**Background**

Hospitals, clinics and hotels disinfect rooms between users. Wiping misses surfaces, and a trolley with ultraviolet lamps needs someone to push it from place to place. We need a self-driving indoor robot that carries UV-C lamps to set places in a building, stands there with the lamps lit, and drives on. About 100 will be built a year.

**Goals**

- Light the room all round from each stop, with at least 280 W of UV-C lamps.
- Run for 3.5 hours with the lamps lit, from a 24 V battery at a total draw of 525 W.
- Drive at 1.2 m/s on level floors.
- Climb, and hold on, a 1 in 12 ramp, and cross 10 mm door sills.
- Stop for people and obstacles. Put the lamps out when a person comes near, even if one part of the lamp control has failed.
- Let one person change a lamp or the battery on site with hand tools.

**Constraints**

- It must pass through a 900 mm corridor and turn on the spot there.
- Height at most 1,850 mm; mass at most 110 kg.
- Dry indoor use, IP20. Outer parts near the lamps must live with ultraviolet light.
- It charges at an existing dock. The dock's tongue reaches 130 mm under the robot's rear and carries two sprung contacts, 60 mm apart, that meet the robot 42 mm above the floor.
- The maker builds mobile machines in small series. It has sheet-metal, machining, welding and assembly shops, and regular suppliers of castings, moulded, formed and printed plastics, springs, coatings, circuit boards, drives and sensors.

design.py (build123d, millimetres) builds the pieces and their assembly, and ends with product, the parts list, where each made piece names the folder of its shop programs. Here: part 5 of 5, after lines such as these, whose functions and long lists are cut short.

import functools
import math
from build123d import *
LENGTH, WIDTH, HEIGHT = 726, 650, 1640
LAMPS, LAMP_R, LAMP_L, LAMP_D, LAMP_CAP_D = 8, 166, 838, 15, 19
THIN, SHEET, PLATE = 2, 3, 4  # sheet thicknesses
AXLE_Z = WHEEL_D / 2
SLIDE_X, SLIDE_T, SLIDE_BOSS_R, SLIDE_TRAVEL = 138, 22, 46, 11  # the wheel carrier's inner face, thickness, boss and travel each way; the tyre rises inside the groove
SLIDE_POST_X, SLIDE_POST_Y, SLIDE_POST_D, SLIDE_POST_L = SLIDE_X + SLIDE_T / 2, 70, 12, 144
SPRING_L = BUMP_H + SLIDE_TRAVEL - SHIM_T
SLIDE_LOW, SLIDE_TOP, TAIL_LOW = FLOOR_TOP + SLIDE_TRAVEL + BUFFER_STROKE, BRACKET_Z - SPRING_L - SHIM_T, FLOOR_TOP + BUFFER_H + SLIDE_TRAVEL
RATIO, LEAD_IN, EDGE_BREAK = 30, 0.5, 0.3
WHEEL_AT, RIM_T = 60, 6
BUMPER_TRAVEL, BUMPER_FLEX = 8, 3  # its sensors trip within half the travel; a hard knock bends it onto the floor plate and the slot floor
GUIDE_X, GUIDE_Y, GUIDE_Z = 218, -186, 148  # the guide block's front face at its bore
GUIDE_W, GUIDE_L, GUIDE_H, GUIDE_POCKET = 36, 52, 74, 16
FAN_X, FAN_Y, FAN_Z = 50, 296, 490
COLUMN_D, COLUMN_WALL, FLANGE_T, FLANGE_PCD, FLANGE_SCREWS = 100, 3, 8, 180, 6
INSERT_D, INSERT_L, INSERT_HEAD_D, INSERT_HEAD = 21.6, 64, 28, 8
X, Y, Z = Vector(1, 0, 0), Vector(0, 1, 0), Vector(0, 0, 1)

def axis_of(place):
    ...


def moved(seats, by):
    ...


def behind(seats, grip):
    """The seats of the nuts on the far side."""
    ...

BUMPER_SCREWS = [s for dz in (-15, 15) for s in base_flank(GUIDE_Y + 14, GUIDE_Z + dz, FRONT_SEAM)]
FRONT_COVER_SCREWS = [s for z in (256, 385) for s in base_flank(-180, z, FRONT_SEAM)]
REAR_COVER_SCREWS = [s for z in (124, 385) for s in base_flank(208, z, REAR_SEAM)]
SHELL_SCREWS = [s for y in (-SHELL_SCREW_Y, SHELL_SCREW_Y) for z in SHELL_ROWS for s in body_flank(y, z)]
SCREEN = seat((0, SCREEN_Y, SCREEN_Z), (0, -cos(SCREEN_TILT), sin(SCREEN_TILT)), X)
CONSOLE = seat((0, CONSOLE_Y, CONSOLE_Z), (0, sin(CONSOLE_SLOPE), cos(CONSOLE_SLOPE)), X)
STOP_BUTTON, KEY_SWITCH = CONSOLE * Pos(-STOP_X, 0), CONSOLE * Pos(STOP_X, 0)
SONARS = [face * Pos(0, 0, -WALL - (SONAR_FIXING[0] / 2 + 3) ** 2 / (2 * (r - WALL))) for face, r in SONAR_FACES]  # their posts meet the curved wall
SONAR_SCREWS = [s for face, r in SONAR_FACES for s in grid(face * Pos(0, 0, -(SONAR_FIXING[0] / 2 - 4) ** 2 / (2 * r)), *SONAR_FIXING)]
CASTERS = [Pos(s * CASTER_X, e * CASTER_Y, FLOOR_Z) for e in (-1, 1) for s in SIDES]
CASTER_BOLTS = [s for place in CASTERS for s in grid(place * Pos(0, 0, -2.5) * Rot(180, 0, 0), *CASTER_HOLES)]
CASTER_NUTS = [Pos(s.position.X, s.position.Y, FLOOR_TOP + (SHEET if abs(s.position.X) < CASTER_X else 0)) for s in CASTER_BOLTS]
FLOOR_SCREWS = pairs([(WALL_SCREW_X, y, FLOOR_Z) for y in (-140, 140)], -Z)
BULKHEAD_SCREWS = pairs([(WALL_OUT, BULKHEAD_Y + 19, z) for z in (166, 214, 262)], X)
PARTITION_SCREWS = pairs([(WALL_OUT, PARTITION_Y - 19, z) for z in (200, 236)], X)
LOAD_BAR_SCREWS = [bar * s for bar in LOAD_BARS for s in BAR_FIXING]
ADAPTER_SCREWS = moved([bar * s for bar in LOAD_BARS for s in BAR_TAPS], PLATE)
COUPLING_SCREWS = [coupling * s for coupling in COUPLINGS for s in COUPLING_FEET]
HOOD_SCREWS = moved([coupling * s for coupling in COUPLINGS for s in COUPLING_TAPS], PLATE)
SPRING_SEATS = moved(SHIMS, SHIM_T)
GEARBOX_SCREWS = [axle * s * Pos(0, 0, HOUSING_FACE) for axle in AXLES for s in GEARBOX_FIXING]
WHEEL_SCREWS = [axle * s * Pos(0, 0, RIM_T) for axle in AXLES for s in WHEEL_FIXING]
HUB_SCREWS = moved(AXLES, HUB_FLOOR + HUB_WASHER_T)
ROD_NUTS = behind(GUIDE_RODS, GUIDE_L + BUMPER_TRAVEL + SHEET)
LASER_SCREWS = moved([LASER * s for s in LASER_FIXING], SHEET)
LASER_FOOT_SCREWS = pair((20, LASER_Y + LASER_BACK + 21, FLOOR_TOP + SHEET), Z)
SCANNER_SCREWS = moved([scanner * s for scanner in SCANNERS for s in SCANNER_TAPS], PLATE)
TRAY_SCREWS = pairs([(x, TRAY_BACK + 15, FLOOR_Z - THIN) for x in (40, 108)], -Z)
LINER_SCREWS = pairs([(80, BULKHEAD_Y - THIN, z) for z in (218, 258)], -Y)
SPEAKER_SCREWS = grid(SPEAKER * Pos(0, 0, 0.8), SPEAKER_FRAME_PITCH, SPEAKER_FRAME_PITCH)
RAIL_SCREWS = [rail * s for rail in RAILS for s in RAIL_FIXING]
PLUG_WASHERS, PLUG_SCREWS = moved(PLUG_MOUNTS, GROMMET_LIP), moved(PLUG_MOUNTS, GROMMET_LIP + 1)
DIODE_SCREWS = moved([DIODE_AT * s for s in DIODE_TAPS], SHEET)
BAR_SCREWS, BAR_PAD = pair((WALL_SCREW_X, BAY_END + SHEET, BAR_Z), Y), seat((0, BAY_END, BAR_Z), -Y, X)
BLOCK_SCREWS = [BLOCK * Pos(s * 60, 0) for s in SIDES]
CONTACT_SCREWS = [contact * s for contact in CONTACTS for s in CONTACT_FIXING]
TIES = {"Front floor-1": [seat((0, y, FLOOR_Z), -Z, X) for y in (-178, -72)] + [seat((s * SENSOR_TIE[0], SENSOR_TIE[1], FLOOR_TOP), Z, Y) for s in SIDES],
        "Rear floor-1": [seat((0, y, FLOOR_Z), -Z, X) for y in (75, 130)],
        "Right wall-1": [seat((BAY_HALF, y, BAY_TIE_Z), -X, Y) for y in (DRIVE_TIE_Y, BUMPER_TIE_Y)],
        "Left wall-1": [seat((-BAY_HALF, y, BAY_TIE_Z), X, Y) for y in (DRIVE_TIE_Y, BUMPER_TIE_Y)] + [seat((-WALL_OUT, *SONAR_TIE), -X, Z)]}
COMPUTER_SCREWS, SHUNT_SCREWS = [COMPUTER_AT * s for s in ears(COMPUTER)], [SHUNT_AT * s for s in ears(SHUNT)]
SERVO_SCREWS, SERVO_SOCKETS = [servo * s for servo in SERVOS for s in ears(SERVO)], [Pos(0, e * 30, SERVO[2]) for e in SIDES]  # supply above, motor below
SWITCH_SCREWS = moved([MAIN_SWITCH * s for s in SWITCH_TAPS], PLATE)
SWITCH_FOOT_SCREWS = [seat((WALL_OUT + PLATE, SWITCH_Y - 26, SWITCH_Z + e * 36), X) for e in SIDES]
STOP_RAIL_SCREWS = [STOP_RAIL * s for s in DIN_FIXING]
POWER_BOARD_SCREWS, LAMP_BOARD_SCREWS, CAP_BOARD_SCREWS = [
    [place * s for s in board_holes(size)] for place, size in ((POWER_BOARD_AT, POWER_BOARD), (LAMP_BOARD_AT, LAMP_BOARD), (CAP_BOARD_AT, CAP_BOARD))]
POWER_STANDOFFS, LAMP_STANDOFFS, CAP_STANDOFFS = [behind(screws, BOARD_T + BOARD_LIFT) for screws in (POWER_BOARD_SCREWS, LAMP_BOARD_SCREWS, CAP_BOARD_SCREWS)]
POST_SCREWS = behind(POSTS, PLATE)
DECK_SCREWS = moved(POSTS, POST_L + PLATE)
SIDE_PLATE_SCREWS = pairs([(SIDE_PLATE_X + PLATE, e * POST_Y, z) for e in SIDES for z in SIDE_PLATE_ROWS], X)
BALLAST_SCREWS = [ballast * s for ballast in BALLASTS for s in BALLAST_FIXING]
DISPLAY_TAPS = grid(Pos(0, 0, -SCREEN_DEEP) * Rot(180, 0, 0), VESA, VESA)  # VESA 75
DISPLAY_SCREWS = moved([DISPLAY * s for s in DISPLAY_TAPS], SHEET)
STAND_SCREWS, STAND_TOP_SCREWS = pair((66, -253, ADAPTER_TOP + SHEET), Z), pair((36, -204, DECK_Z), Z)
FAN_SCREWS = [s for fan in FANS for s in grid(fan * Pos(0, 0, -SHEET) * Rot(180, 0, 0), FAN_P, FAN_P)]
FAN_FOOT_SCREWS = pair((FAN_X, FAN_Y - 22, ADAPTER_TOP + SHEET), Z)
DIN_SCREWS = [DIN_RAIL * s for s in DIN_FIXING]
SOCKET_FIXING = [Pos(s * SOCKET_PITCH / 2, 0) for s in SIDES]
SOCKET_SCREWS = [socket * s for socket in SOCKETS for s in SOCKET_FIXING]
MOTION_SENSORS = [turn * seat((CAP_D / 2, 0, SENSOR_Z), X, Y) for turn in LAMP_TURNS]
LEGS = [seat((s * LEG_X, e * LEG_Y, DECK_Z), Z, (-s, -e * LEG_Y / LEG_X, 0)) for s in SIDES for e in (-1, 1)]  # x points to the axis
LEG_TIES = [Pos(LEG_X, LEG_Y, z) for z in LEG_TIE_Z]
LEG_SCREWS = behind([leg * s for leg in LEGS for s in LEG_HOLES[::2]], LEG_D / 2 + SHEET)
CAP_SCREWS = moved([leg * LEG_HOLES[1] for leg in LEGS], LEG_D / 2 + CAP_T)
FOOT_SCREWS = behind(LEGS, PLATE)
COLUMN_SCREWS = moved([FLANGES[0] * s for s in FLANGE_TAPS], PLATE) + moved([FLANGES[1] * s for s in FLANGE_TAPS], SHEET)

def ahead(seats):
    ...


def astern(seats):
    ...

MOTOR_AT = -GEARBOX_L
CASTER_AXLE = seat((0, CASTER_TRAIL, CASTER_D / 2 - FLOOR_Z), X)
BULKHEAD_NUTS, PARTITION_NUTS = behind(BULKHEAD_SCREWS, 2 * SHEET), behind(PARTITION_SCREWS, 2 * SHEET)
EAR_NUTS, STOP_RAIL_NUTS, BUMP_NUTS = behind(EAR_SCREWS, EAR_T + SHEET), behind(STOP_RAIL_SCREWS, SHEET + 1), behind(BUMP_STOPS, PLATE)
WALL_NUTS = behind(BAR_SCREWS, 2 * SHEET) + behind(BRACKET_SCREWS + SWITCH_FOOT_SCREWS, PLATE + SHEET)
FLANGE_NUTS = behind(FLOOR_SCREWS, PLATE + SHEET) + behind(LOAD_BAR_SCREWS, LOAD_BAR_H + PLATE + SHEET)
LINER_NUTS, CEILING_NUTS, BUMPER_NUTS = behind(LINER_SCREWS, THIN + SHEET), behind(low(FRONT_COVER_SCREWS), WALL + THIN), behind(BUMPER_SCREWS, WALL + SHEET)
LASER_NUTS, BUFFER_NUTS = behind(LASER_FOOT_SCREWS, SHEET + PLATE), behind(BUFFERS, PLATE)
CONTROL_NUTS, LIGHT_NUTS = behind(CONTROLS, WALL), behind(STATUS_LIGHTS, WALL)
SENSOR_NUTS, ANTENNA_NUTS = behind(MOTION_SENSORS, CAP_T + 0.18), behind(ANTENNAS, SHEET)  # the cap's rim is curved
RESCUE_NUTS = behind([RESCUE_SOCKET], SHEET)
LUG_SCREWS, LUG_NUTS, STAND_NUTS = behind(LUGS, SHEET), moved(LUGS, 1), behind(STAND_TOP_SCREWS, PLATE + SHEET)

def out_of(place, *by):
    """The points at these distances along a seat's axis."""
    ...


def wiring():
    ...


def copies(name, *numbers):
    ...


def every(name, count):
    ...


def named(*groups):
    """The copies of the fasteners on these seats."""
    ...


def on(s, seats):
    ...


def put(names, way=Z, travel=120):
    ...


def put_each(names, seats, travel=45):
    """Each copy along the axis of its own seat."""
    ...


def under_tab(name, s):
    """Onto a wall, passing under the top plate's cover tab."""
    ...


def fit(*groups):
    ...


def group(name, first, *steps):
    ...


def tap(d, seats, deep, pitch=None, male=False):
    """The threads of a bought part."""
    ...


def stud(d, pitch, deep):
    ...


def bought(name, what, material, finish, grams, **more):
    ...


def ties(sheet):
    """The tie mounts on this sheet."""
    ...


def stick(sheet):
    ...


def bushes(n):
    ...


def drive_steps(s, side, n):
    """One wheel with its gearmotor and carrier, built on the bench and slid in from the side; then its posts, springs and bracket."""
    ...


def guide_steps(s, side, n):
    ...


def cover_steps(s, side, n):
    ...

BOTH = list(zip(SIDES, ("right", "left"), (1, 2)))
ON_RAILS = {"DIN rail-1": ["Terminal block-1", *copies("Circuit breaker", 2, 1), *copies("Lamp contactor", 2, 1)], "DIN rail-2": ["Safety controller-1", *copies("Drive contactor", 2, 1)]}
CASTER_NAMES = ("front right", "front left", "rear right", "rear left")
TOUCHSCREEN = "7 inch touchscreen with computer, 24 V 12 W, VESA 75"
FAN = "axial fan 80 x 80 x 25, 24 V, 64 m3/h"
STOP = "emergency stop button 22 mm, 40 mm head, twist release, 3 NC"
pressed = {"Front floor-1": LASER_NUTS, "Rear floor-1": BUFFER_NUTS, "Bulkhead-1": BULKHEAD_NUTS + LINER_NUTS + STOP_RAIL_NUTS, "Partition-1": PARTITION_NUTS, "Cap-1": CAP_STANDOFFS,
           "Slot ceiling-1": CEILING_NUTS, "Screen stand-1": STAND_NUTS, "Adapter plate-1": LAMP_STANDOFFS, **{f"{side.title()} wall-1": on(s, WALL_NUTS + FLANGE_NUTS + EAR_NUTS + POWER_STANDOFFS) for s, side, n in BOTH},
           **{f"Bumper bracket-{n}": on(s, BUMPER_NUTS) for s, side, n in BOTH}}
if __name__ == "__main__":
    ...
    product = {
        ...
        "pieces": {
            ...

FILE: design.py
            **bought("Small grommet", "rubber grommet for a 30 mm hole, 3 mm panel", "rubber", "black rubber", 5, flexible=True),
            **bought("Big grommet", "rubber grommet for a 40 mm hole, 4 mm panel", "rubber", "black rubber", 8, flexible=True),
            **bought("Wall grommet", "rubber grommet for a 40 mm hole, 3 mm panel", "rubber", "black rubber", 7, flexible=True),
            **bought("Tie mount", "self-adhesive cable tie mount 19 x 19, with tie", "PA6", "black plastic", 1.5), **bought("Cable tie", "cable tie 4.8 x 200, UV-stable", "PA6", "black plastic", 1.2, flexible=True),
            **bought("Status light", "LED status light disc 116 mm, 24 V 2 W", "PC", "#2a6fd6 plastic", 80, threads=stud(22, 1.5, 16)),
            **bought("Ballast", "twin electronic ballast 20 to 32 V DC, 2 x 40 W, with preheated start and a monitor contact for each lamp", "aluminium", "aluminium", 520),
            **bought("Fan frame", FAN, "pbt, glass-filled", "black plastic", 43.5), **bought("Fan rotor", FAN, "pbt, glass-filled, on a steel ring magnet", "dark grey plastic", 30),
            **bought("Fan leads", FAN, "copper wire in pvc", "red and black plastic", 0.18), **bought("Fan screw", "self-tapping fan screw 5 x 10", "steel", "zinc steel", 2, threads=stud(5, -1.6, 10)),
            **bought("DIN rail", "DIN rail 35 x 7.5 x 200", "steel", "zinc steel", 70), **bought("Lamp contactor", "DC contactor 32 A with a mirror contact, coil 24 V 2.4 W, rail clip", "PA6", "grey plastic", 420),
            **bought("Circuit breaker", "DC circuit breaker 10 A, rail clip", "PA6", "white plastic", 110), **bought("Terminal block", "distribution terminal block 80 A, rail clip", "PA6", "blue plastic", 70),
            **bought("Touchscreen", TOUCHSCREEN, "aluminium", "black paint", 620, threads=tap(4, DISPLAY_TAPS, 9)), **bought("Touchscreen glass", TOUCHSCREEN, "glass", "#ffffff plastic", 80),
            **bought("Stop button body", STOP, "PA6", "yellow plastic", 14, threads=stud(22, 1.5, 13)), **bought("Stop button head", STOP, "PA6", "red plastic", 14),
            **bought("Stop button contacts", STOP, "PA6", "grey plastic", 28),
            **bought("Key switch", "key switch 22 mm, 24 V 3 A", "zinc", "chrome", 60, threads=stud(22, 1.5, 16)),
            **bought("Push button", "push button 22 mm, momentary, 1 NO + 1 NC, 24 V 5 A", "stainless steel 304", "stainless steel", 34, threads=stud(22, 1.5, 16)),
            **bought("Lampholder", "ceramic lampholder G10q with a two-hole flange, 2 A", "ceramic", "white plastic", 60, threads=tap(4, moved(SOCKET_FIXING, -PLATE), 8)),
            **bought("UV lamp", "UV-C lamp T5 838 mm, 40 W, 254 nm, ozone-free quartz tube, G10q", "glass", "#e8ffff plastic", 110),
            **bought("Motion sensor", "infrared motion sensor M12, 5 V, 90 degrees, 7 m, lens looking 40 degrees down, locating peg, normally closed output", "HDPE", "#c9c4c8 plastic", 6, threads=stud(12, 1, 20)),
            **{f"Screw {size}": {"bought": f"ISO7380 {size}"} for size in "M3x6 M3x10 M4x6 M4x10 M5x10 M5x16 M5x20 M6x12 M6x16 M8x20".split()},
            **{f"Sunk screw {size}": {"bought": f"ISO10642 {size}"} for size in "M3x10 M4x12 M5x16 M6x25 M6x60".split()},
            **{f"Clinch nut M{m}": {"bought": f"CLINCH M{m}"} for m in (4, 5, 6)}, **{f"Lock nut M{m}": {"bought": f"ISO10511 M{m}"} for m in (4, 6, 8)},
            "Hub screw": {"bought": "ISO4762 M6x16"}, "Gearbox screw": {"bought": "ISO4762 M6x40"}, **bought("Large washer", "large washer ISO 7093 M5, 15 x 1", "steel", "zinc steel", 1.2),
            "Tapping screw": {"bought": "TAPPING 2.9x16"}, "Standoff": {"bought": "STANDOFF M3x12"}, "Antenna nut": {"bought": "ISO4035 M6"},
            **{f"Panel nut M{m}": {"bought": f"panel nut M{m} x {pitch}", "material": "brass", "finish": "nickel", "grams": grams, "threads": tap(m, [Pos(0, 0, high)], high, pitch)}
               for m, pitch, high, grams in ((8, 1, 4, 3), (12, 1, 3, 1.5), (22, 1.5, 5, 14))},
        },
        "bodies": {
            "frame": ["Front floor-1"],
            **{f"{side} carrier": [f"{part}-{n}" for part in ("Wheel carrier", "Bearing housing", "Outer spacer", "Bore circlip", "Gearbox", "Motor stator", "Brake coil", "Encoder")]
               + bushes(n) + copies("Spring shim", 2 * n - 1, 2 * n) + copies("Bearing outer ring", 2 * n - 1, 2 * n) + named(on(s, GEARBOX_SCREWS)) for s, side, n in BOTH},
            **{f"{side} wheel": [f"{part}-{n}" for part in ("Wheel hub", "Inner spacer", "Shaft circlip", "Gearbox output", "Key", "Hub washer", "Rim", "Tyre")]
               + copies("Bearing inner ring", 2 * n - 1, 2 * n) + named(on(s, WHEEL_SCREWS + HUB_SCREWS)) for s, side, n in BOTH},
            **{f"{side} rotor": [f"{part}-{n}" for part in ("Motor rotor", "Brake disc", "Encoder disc")] for s, side, n in BOTH},
            **{f"{where} fork": [f"Caster fork-{k + 1}"] for k, where in enumerate(CASTER_NAMES)},
            **{f"{where} caster": [f"Caster wheel-{k + 1}"] for k, where in enumerate(CASTER_NAMES)},
            "bumper": ["Bumper-1", "Bumper brace-1"] + every("Bumper shoe", 2) + every("Bumper bracket", 2) + every("Guide rod", 2) + named(BUMPER_SCREWS, BUMPER_NUTS, ROD_NUTS),
            "stop head": ["Stop button head-1"],
            **{f"{side} fan": [f"Fan rotor-{n}"] for s, side, n in BOTH},
        },
        "joins": [
            *[[name, sheet, "press"] for sheet, seats in pressed.items() for name in named(seats)],
            *[[bush, f"Wheel carrier-{n}", "press"] for n in (1, 2) for bush in bushes(n)],  # sold 0.05 oversize, drawn at their nominal size
            *[[f"Bearing inner ring-{k}", f"Wheel hub-{(k + 1) // 2}", "press"] for k in range(1, 5)],
            *[[f"Bore circlip-{n}", f"Bearing housing-{n}", "snap"] for n in (1, 2)],
            *[[f"Shaft circlip-{k + 1}", host, "snap"] for k, host in enumerate(every("Wheel hub", 2) + every("Sleeve", LAMPS))],
            *[[f"Leg foot-{k}", f"Guard leg-{k}", "weld"] for k in range(1, 5)],  # TIG, ground flush
            *[[f"Column flange-{k}", "Column-1", "weld"] for k in (1, 2)],  # TIG fillets
            *[["Reflector-1", f"Column flange-{k}", "glue"] for k in (1, 2)],  # a bead of silicone, out of the light
            *[[f"UV lamp-{k}", f"Lampholder-{k}", "press"] for k in range(1, LAMPS + 1)],  # plugged in: sprung contacts grip its pins
            *[[unit, rail, "clamp"] for rail, units in ON_RAILS.items() for unit in units],  # each has a sprung foot that latches on the rail
            *[join for n in (1, 2) for join in ([f"Door block-{n}", "Battery door-1", "glue"], [f"Magnet-{n}", f"Door block-{n}", "glue"], [f"Magnet-{n}", "Battery bar-1", "magnet"])],
            *[[ledge, "Rear cover-1", "glue"] for ledge in every("Door ledge", 2)], ["Battery pad-1", "Battery bar-1", "glue"], *[[tie, "Guard leg-2", "tie"] for tie in every("Cable tie", len(LEG_TIES))],
            ["Screen gasket-1", "Touchscreen-1", "glue"], ["Bumper brace-1", "Bumper-1", "glue"],  # a rubbery adhesive, as the two expand differently
            *[[shoe, "Bumper brace-1", "glue"] for shoe in every("Bumper shoe", 2)],
            *[[f"Panel doubler-{n}", f"{side.title()} panel-1", "glue"] for s, side, n in BOTH],
            *[[mount, sheet, "glue"] for sheet in TIES for mount in ties(sheet)],
        ],
        "joints": [
            *[joint for s, side, n in BOTH for joint in (
                {"name": f"{side} suspension", "type": "slide", "on": "frame", "moves": f"{side} carrier", "at": (s * SLIDE_POST_X, SLIDE_POST_Y, SLIDE_TOP), "axis": (0, 0, 1), "range": (-SLIDE_TRAVEL, SLIDE_TRAVEL)},
                {"name": f"{side} wheel", "type": "hinge", "on": f"{side} carrier", "moves": f"{side} wheel", "at": (s * (SLIDE_X + WHEEL_AT), 0, AXLE_Z), "axis": (1, 0, 0)},
                {"name": f"{side} rotor", "type": "hinge", "on": f"{side} carrier", "moves": f"{side} rotor", "at": (s * (SLIDE_X + MOTOR_AT), 0, AXLE_Z), "axis": (1, 0, 0)},
                {"name": f"{side} fan", "type": "hinge", "on": "frame", "moves": f"{side} fan", "at": (s * FAN_X, FAN_Y + 12, FAN_Z), "axis": (0, 1, 0)})],
            *[joint for where, place in zip(CASTER_NAMES, CASTERS) for joint in (
                {"name": f"{where} swivel", "type": "hinge", "on": "frame", "moves": f"{where} fork", "at": tuple(place.position), "axis": (0, 0, 1)},
                {"name": f"{where} caster", "type": "hinge", "on": f"{where} fork", "moves": f"{where} caster", "at": tuple((place * CASTER_AXLE).position), "axis": (1, 0, 0)})],
            {"name": "bumper", "type": "slide", "on": "frame", "moves": "bumper", "at": (0, GUIDE_Y, GUIDE_Z), "axis": (0, 1, 0), "range": (0, BUMPER_TRAVEL)},
            {"name": "stop button", "type": "slide", "on": "frame", "moves": "stop head", "at": tuple(STOP_BUTTON.position), "axis": tuple(-axis_of(STOP_BUTTON)), "range": (0, 5),
             "holds_by": ["Stop button head-1", "Stop button body-1"]},
        ],
        "stops": [
            *[{"joint": f"{side} suspension", "at": at, "between": between} for s, side, n in BOTH
              for at, between in ((SLIDE_TRAVEL, [f"Wheel carrier-{n}", f"Bump stop-{n}"]), (-SLIDE_TRAVEL, [f"Wheel carrier-{n}", f"Buffer-{n}"]))],
            {"joint": "bumper", "at": 0, "between": ["Guide rod-1", "Guide block-1"]},
            {"joint": "bumper", "at": BUMPER_TRAVEL, "between": ["Bumper bracket-1", "Guide block-1"]},
        ],
        "springs": [
            *[{"copy": f"Suspension spring-{k + 1}", "from": [f"{BOTH[k // 2][1]} carrier", tuple(low_end)], "to": ["frame", tuple(high_end)]}
              for k, (low_end, high_end) in enumerate(out_of(place, 0, SPRING_L) for place in SPRING_SEATS)],
            *[{"copy": f"Return spring-{n}", "from": ["bumper", (s * GUIDE_X, GUIDE_Y - BUMPER_TRAVEL, GUIDE_Z)], "to": ["frame", (s * GUIDE_X, GUIDE_Y + GUIDE_POCKET, GUIDE_Z)]} for s, side, n in BOTH],
        ],
        "couples": [{"follows": f"{side} rotor", "drive": f"{side} wheel", "ratio": RATIO, "between": [f"Motor rotor-{n}", f"Gearbox output-{n}"], "unit": True} for s, side, n in BOTH],
        # 0.5 N m x 30 x 0.87; a 1 in 12 ramp while speeding up asks 6 N m. The motor's rating is an estimate
        "drives": [{"joint": f"{side} wheel", "by": [f"Motor stator-{n}", f"Motor rotor-{n}"], "rated": 13, "peak": 30, "speed": 774, "brake": True} for s, side, n in BOTH],
        "rolls": {"along": (0, -1, 0), "wheels": [[f"{side} wheel", f"Tyre-{n}"] for s, side, n in BOTH] + [[f"{where} caster", f"Caster wheel-{k + 1}"] for k, where in enumerate(CASTER_NAMES)]},

        # Rails and what hangs on them:
        #   battery, 22 to 29.2 V, 65 A at the most, 80 A fuse: battery socket -> 10 mm2 pair, the plus through the main switch -> the power board's bolts. The on button wakes the pack through
        #     the socket's signal pins, and the computer puts it to sleep. The shunt regulator holds this rail under 30.5 V if a full pack refuses the braking current.
        #   charge, 18 A, 30 A fuse: charge contacts -> 4 mm2 -> charge diode -> battery socket, ahead of the main switch; away from the dock the contacts are dead.
        #   drives, from the battery, 10 A rated and 23 A peak each, a 30 A fuse each: power board -> 4 mm2 -> one pole of both drive contactors in series -> servo drive -> its motor (orange,
        #     with the Hall leads) and encoder (grey); CAN from the computer.
        #   payload, from the battery, 16 A, 25 A fuse: power board -> 4 mm2 pair -> right payload connector -> both lamp contactors in series -> two 10 A breakers -> four twin ballasts,
        #     3.6 A each -> eight lampholders (white, PTFE).
        #   control, 5 A, 10 A fuse: the battery, or 24 V from outside at the rescue socket, each through a diode, feeds the power board's three converters, and never a motor or lamp.
        #     safety, regulated 24 V, 1.4 of 2.5 A: the safety controller with both brakes, the bumper sensors and the coils of the drive contactors and the second lamp contactor; the drives' logic.
        #     sensors, regulated 24 V, 1.9 of 2.5 A: the computer's sensor ports (four lasers, rear sonars, status lights); and, by a 2 A fuse, 0.75 mm2 and the right payload connector,
        #       the lamp board with the first lamp contactor's coil, fans, touchscreen, front sonar, key switch and the ballasts' monitors, and 5 V for the cap board's motion sensors.
        #     computer, 12 V, 2 A: for itself, speaker, antennas and the off button.
        # The safety controller (yellow leads); the computer can ask it for a stop, and cannot prevent one:
        #   speed: each encoder has a lead of its own to it. By speed and direction it picks the fields of the safety laser and, at foot height, of the low laser, through their leads:
        #     0.95 m ahead at 1.35 m/s, 0.25 m at 0.4 m/s, none at the creep of 0.08 m/s, from which the bumper's travel is enough to stop. Reverse is allowed only at the creep, but also
        #     with a field blocked or the bumper pressed, so the robot backs away by itself.
        #   stops: a field, the bumper or the stop button's two contacts open both drives' quick-stop inputs, and they ramp down at 1.5 m/s2. At rest, or as soon as the encoders show that
        #     the ramp isn't kept, it sets the brakes, which give 1.8 m/s2 and neither skid a tyre nor lift a caster. The button, overspeed and any fault also drop both drive contactors,
        #     one output each, which close again only if both mirror contacts were shut.
        #   brakes: each coil hangs on an output of its own, which is tested and read back. The release button only signals, by a make and a break contact; it counts from a fresh press,
        #     with the contactors open and for a minute at the most, and the robot doesn't drive while it is held or its contacts disagree.
        #   lamps: they burn only at the stops of a route. At the computer's request, after 5 s at rest and with key and stop button closed, one output feeds the second lamp contactor
        #     and sets the lamp board's latches. A person clears these, and the output doesn't rise again until the key has been turned off and on. The stop button's third contact
        #     drops the first lamp contactor.
        # Cables end at their sockets; plugs, and the cores inside a sheath, are left out
        "cables": wiring(),
        # Each machine screw without a lock nut is bought with a locking patch, which its standard's name leaves out
        "order": [
            *group("front floor", "Front floor-1", fit(LASER_NUTS), put("Low laser-1", -Z), fit(SCANNER_SCREWS[:2]), put("Low laser tray-1", -Z), fit(TRAY_SCREWS),
                   put([f"Speaker {part}-1" for part in ("frame", "magnet", "cone", "terminals")], -Z), fit(SPEAKER_SCREWS), stick("Front floor-1")),
            *group("rear floor", "Rear floor-1", fit(BUFFER_NUTS), put(copies("Buffer", 1, 2)), put(every("Battery rail", 2)), fit(RAIL_SCREWS), stick("Rear floor-1")),
            *group("contacts", "Contact block-1", put(every("Charge contact", 2), -Z), fit(CONTACT_SCREWS, LUG_SCREWS), put(every("Ring terminal", 2)), fit(LUG_NUTS)),
            *[step for s, side, n in BOTH for step in group(f"{side} wall", f"{side.title()} wall-1", fit(on(s, WALL_NUTS + FLANGE_NUTS + EAR_NUTS + POWER_STANDOFFS)), put(copies("Small grommet", n, n + 2), s * X),
                                                            put(copies("Wall grommet", n, n + 2), s * X), stick(f"{side.title()} wall-1"), put(f"Servo drive-{n}", s * X), fit(on(s, SERVO_SCREWS)))],
            *group("bulkhead", "Bulkhead-1", fit(BULKHEAD_NUTS, LINER_NUTS, STOP_RAIL_NUTS), put("Small grommet-5", -Y), put(every("Antenna", 2), -Y), fit(ANTENNA_NUTS)),
            *group("partition", "Partition-1", fit(PARTITION_NUTS), put(every("Socket mount", 2), Y), put(["Battery socket-1"] + every("Socket contact", 2), -Y), fit(PLUG_WASHERS, PLUG_SCREWS),
                   put("Charge diode-1", -Y), fit(DIODE_SCREWS)),
            *put("@right wall"), *put("@bulkhead", -X), *put("@partition", -X), *fit(on(1, BULKHEAD_SCREWS + PARTITION_SCREWS)), *put("@left wall", -X), *fit(on(-1, BULKHEAD_SCREWS + PARTITION_SCREWS)),
            *put("@front floor", -Z), *put("@rear floor", -Z), *fit(FLOOR_SCREWS), *put("@contacts", -Z), *fit(BLOCK_SCREWS),
            *[step for k in range(1, 5) for step in put([f"Caster {part}-{k}" for part in ("plate", "fork", "wheel")], -Z)], *fit(CASTER_BOLTS, CASTER_NUTS),
            *[step for both in BOTH for step in drive_steps(*both)],
            *[step for both in BOTH for step in guide_steps(*both)],
            *group("laser", ["Safety laser-1", "Safety laser hood-1"], put("Laser bracket-1", Y), fit(LASER_SCREWS)), *put("@laser", Z, 400), *fit(LASER_FOOT_SCREWS),
            {"put": ["Slot floor-1"], "path": [(0, 0, 70), (0, -300, 0)]}, *fit(LINER_SCREWS[:2]),
            *group("slot ceiling", "Slot ceiling-1", fit(CEILING_NUTS)), {"put": ["@slot ceiling"], "path": [(0, 0, 20), (0, -300, 0)]}, *fit(LINER_SCREWS[2:]),
            *[step for rail, units in ON_RAILS.items() for step in group(f"filled {rail}", rail, *[put(unit, X, 250) for unit in units])],
            *put("@filled DIN rail-2", -Y, 200), *fit(STOP_RAIL_SCREWS),
            *group("main switch", "Switch bracket-1", put("Main switch-1", -Y), fit(SWITCH_SCREWS)), *put("@main switch", X), *fit(SWITCH_FOOT_SCREWS), *put("Rescue socket-1", Y), *fit(RESCUE_NUTS),
            *group("top plate", "Top plate-1", put(every("Payload socket", 2)), fit(COUPLING_SCREWS)), *put("@top plate"), *put(every("Load bar", 2)), *fit(LOAD_BAR_SCREWS),
            *group("stand", "Screen stand-1", fit(STAND_NUTS), put("Small grommet-6", axis_of(SCREEN))),
            *group("screen", ["Touchscreen-1", "Touchscreen glass-1"], put("Screen gasket-1", axis_of(SCREEN)), put("@stand", -axis_of(SCREEN)), fit(DISPLAY_SCREWS)),
            *[step for s, side, n in BOTH for step in group(f"{side} side plate", f"Side plate-{n}", put(copies("Ballast", 2 * n - 1, 2 * n), -s * X), fit(on(s, BALLAST_SCREWS)),
                                                            put(f"Obstacle laser-{n}", s * X), fit(SCANNER_SCREWS[2 * n:2 * n + 2]))],
            *group("fans", "Fan bracket-1", *[put([f"Fan {part}-{n}" for part in ("frame", "rotor", "leads")], Y) for n in (1, 2)], fit(FAN_SCREWS)),
            *group("body frame", "Adapter plate-1", fit(LAMP_STANDOFFS), put(every("Post", 4)), fit(POST_SCREWS), put("@filled DIN rail-1"), fit(DIN_SCREWS),
                   put("Lamp board-1"), fit(LAMP_BOARD_SCREWS), put("@screen"), fit(STAND_SCREWS), put("@fans"), fit(FAN_FOOT_SCREWS),
                   put(["@right side plate"], Z, 300), put(["@left side plate"], Z, 300), fit(SIDE_PLATE_SCREWS)),
            *put("@body frame"), *fit(ADAPTER_SCREWS), *put(every("Payload plug", 2)), *fit(HOOD_SCREWS),
            *group("column", "Column-1", put("Column flange-1", -Z), put("Column flange-2")),
            *[step for k in range(1, 5) for step in group(f"leg {k}", f"Guard leg-{k}", put(f"Leg foot-{k}", -Z))],
            *group("carrier", "Lamp carrier-1", put("Small grommet-7"), put(every("Sleeve", LAMPS), -Z), put(copies("Shaft circlip", *range(3, LAMPS + 3)))),
            *group("tower", "Deck-1", put("Big grommet-1"), put(every("Lampholder", LAMPS), -Z), fit(SOCKET_SCREWS), put("@column"), fit(COLUMN_SCREWS[:FLANGE_SCREWS]), put("Reflector-1", Z, 950),
                   put("@carrier"), fit(COLUMN_SCREWS[FLANGE_SCREWS:]), *[put(f"@leg {k}") for k in range(1, 5)], fit(FOOT_SCREWS),
                   [{"put": [f"Leg insert-{k}"], "path": [tuple(Plane(leg).x_dir * (INSERT_L + 4)), (0, 0, 60)]} for k, leg in enumerate(LEGS, 1)],
                   [{"put": named(half), "path": [(0, 0, -45), (0, way, 0)]} for half, way in ((ahead(LEG_SCREWS), -250), (astern(LEG_SCREWS), 250))]),
            *put("@tower"), *put(named(DECK_SCREWS), Z, 80), *fit(STAND_TOP_SCREWS), *put(every("UV lamp", LAMPS), Z, 920),
            *group("cap", "Cap-1", fit(CAP_STANDOFFS), put_each(every("Motion sensor", LAMPS), MOTION_SENSORS), fit(SENSOR_NUTS), put("Cap board-1", -Z), fit(CAP_BOARD_SCREWS)), *put("@cap"), *fit(CAP_SCREWS),
            {"put": every("Cable tie", len(LEG_TIES)), "in_place": "tied"},
            *group("bumper", "Bumper-1", put("Bumper brace-1", Y, 260), put(every("Bumper shoe", 2), Y, 260)), *put("@bumper", -Y, 300), *fit(BUMPER_SCREWS), *put("Front cover-1", -Y, 300), *fit(FRONT_COVER_SCREWS),
            *group("rear cover", "Rear cover-1", put(every("Door ledge", 2), -Y, 260), put_each(copies("Sonar pair", 2, 3), behind(SONARS[1:], 0)), fit(SONAR_SCREWS[4:])), *put("@rear cover", Y, 300), *fit(REAR_COVER_SCREWS),
            *group("front shell", "Front shell-1", put("Sonar pair-1", -axis_of(SONARS[0])), fit(SONAR_SCREWS[:4])), *put("@front shell", -Y, 300), *fit(SHELL_SCREWS[:4]),
            *group("rear shell", "Rear shell-1", put(["Stop button body-1", "Stop button head-1"], axis_of(CONSOLE)), put(["Key switch-1"] + every("Push button", 3), axis_of(CONSOLE)), fit(CONTROL_NUTS),
                   put("Stop button contacts-1", -axis_of(CONSOLE), 45)), *put("@rear shell", Y, 300), *fit(SHELL_SCREWS[4:]),
            *under_tab("Power board-1", 1), *fit(POWER_BOARD_SCREWS), *put("Shunt regulator-1", X, 200), *fit(SHUNT_SCREWS),
            *under_tab("Navigation computer-1", -1), *fit(COMPUTER_SCREWS),
            *[step for both in BOTH for step in cover_steps(*both)],
            *put(["Battery-1"] + every("Battery terminal", 2), Y, 320), *group("bar", "Battery bar-1", put("Battery pad-1", -Y)), *put("@bar", Y), *fit(BAR_SCREWS),
            *group("door", "Battery door-1", put(every("Door block", 2), -Y), put(every("Magnet", 2), -Y)), *put("@door", Y),
        ],
        "show": [
            {"move": {"roll": 700}, "seconds": 1.5},
            {"light": True, "seconds": 0.5},
            {"move": {"right fan": 1440, "left fan": 1440}, "seconds": 2},
            {"light": False, "seconds": 0.3},
            {"move": {"roll": 1400}, "seconds": 1.5},
            {"move": {"bumper": BUMPER_TRAVEL}, "seconds": 0.3},
            {"move": {"bumper": 0, **{f"{where} swivel": 180 for where in CASTER_NAMES}}, "seconds": 0.8},
        ],
        "spec": {"size": (WIDTH, LENGTH, HEIGHT), "grams": 95000,
                 "volts": 24, "watts": 525, "run_hours": 3.5, "ip": 20},
    }
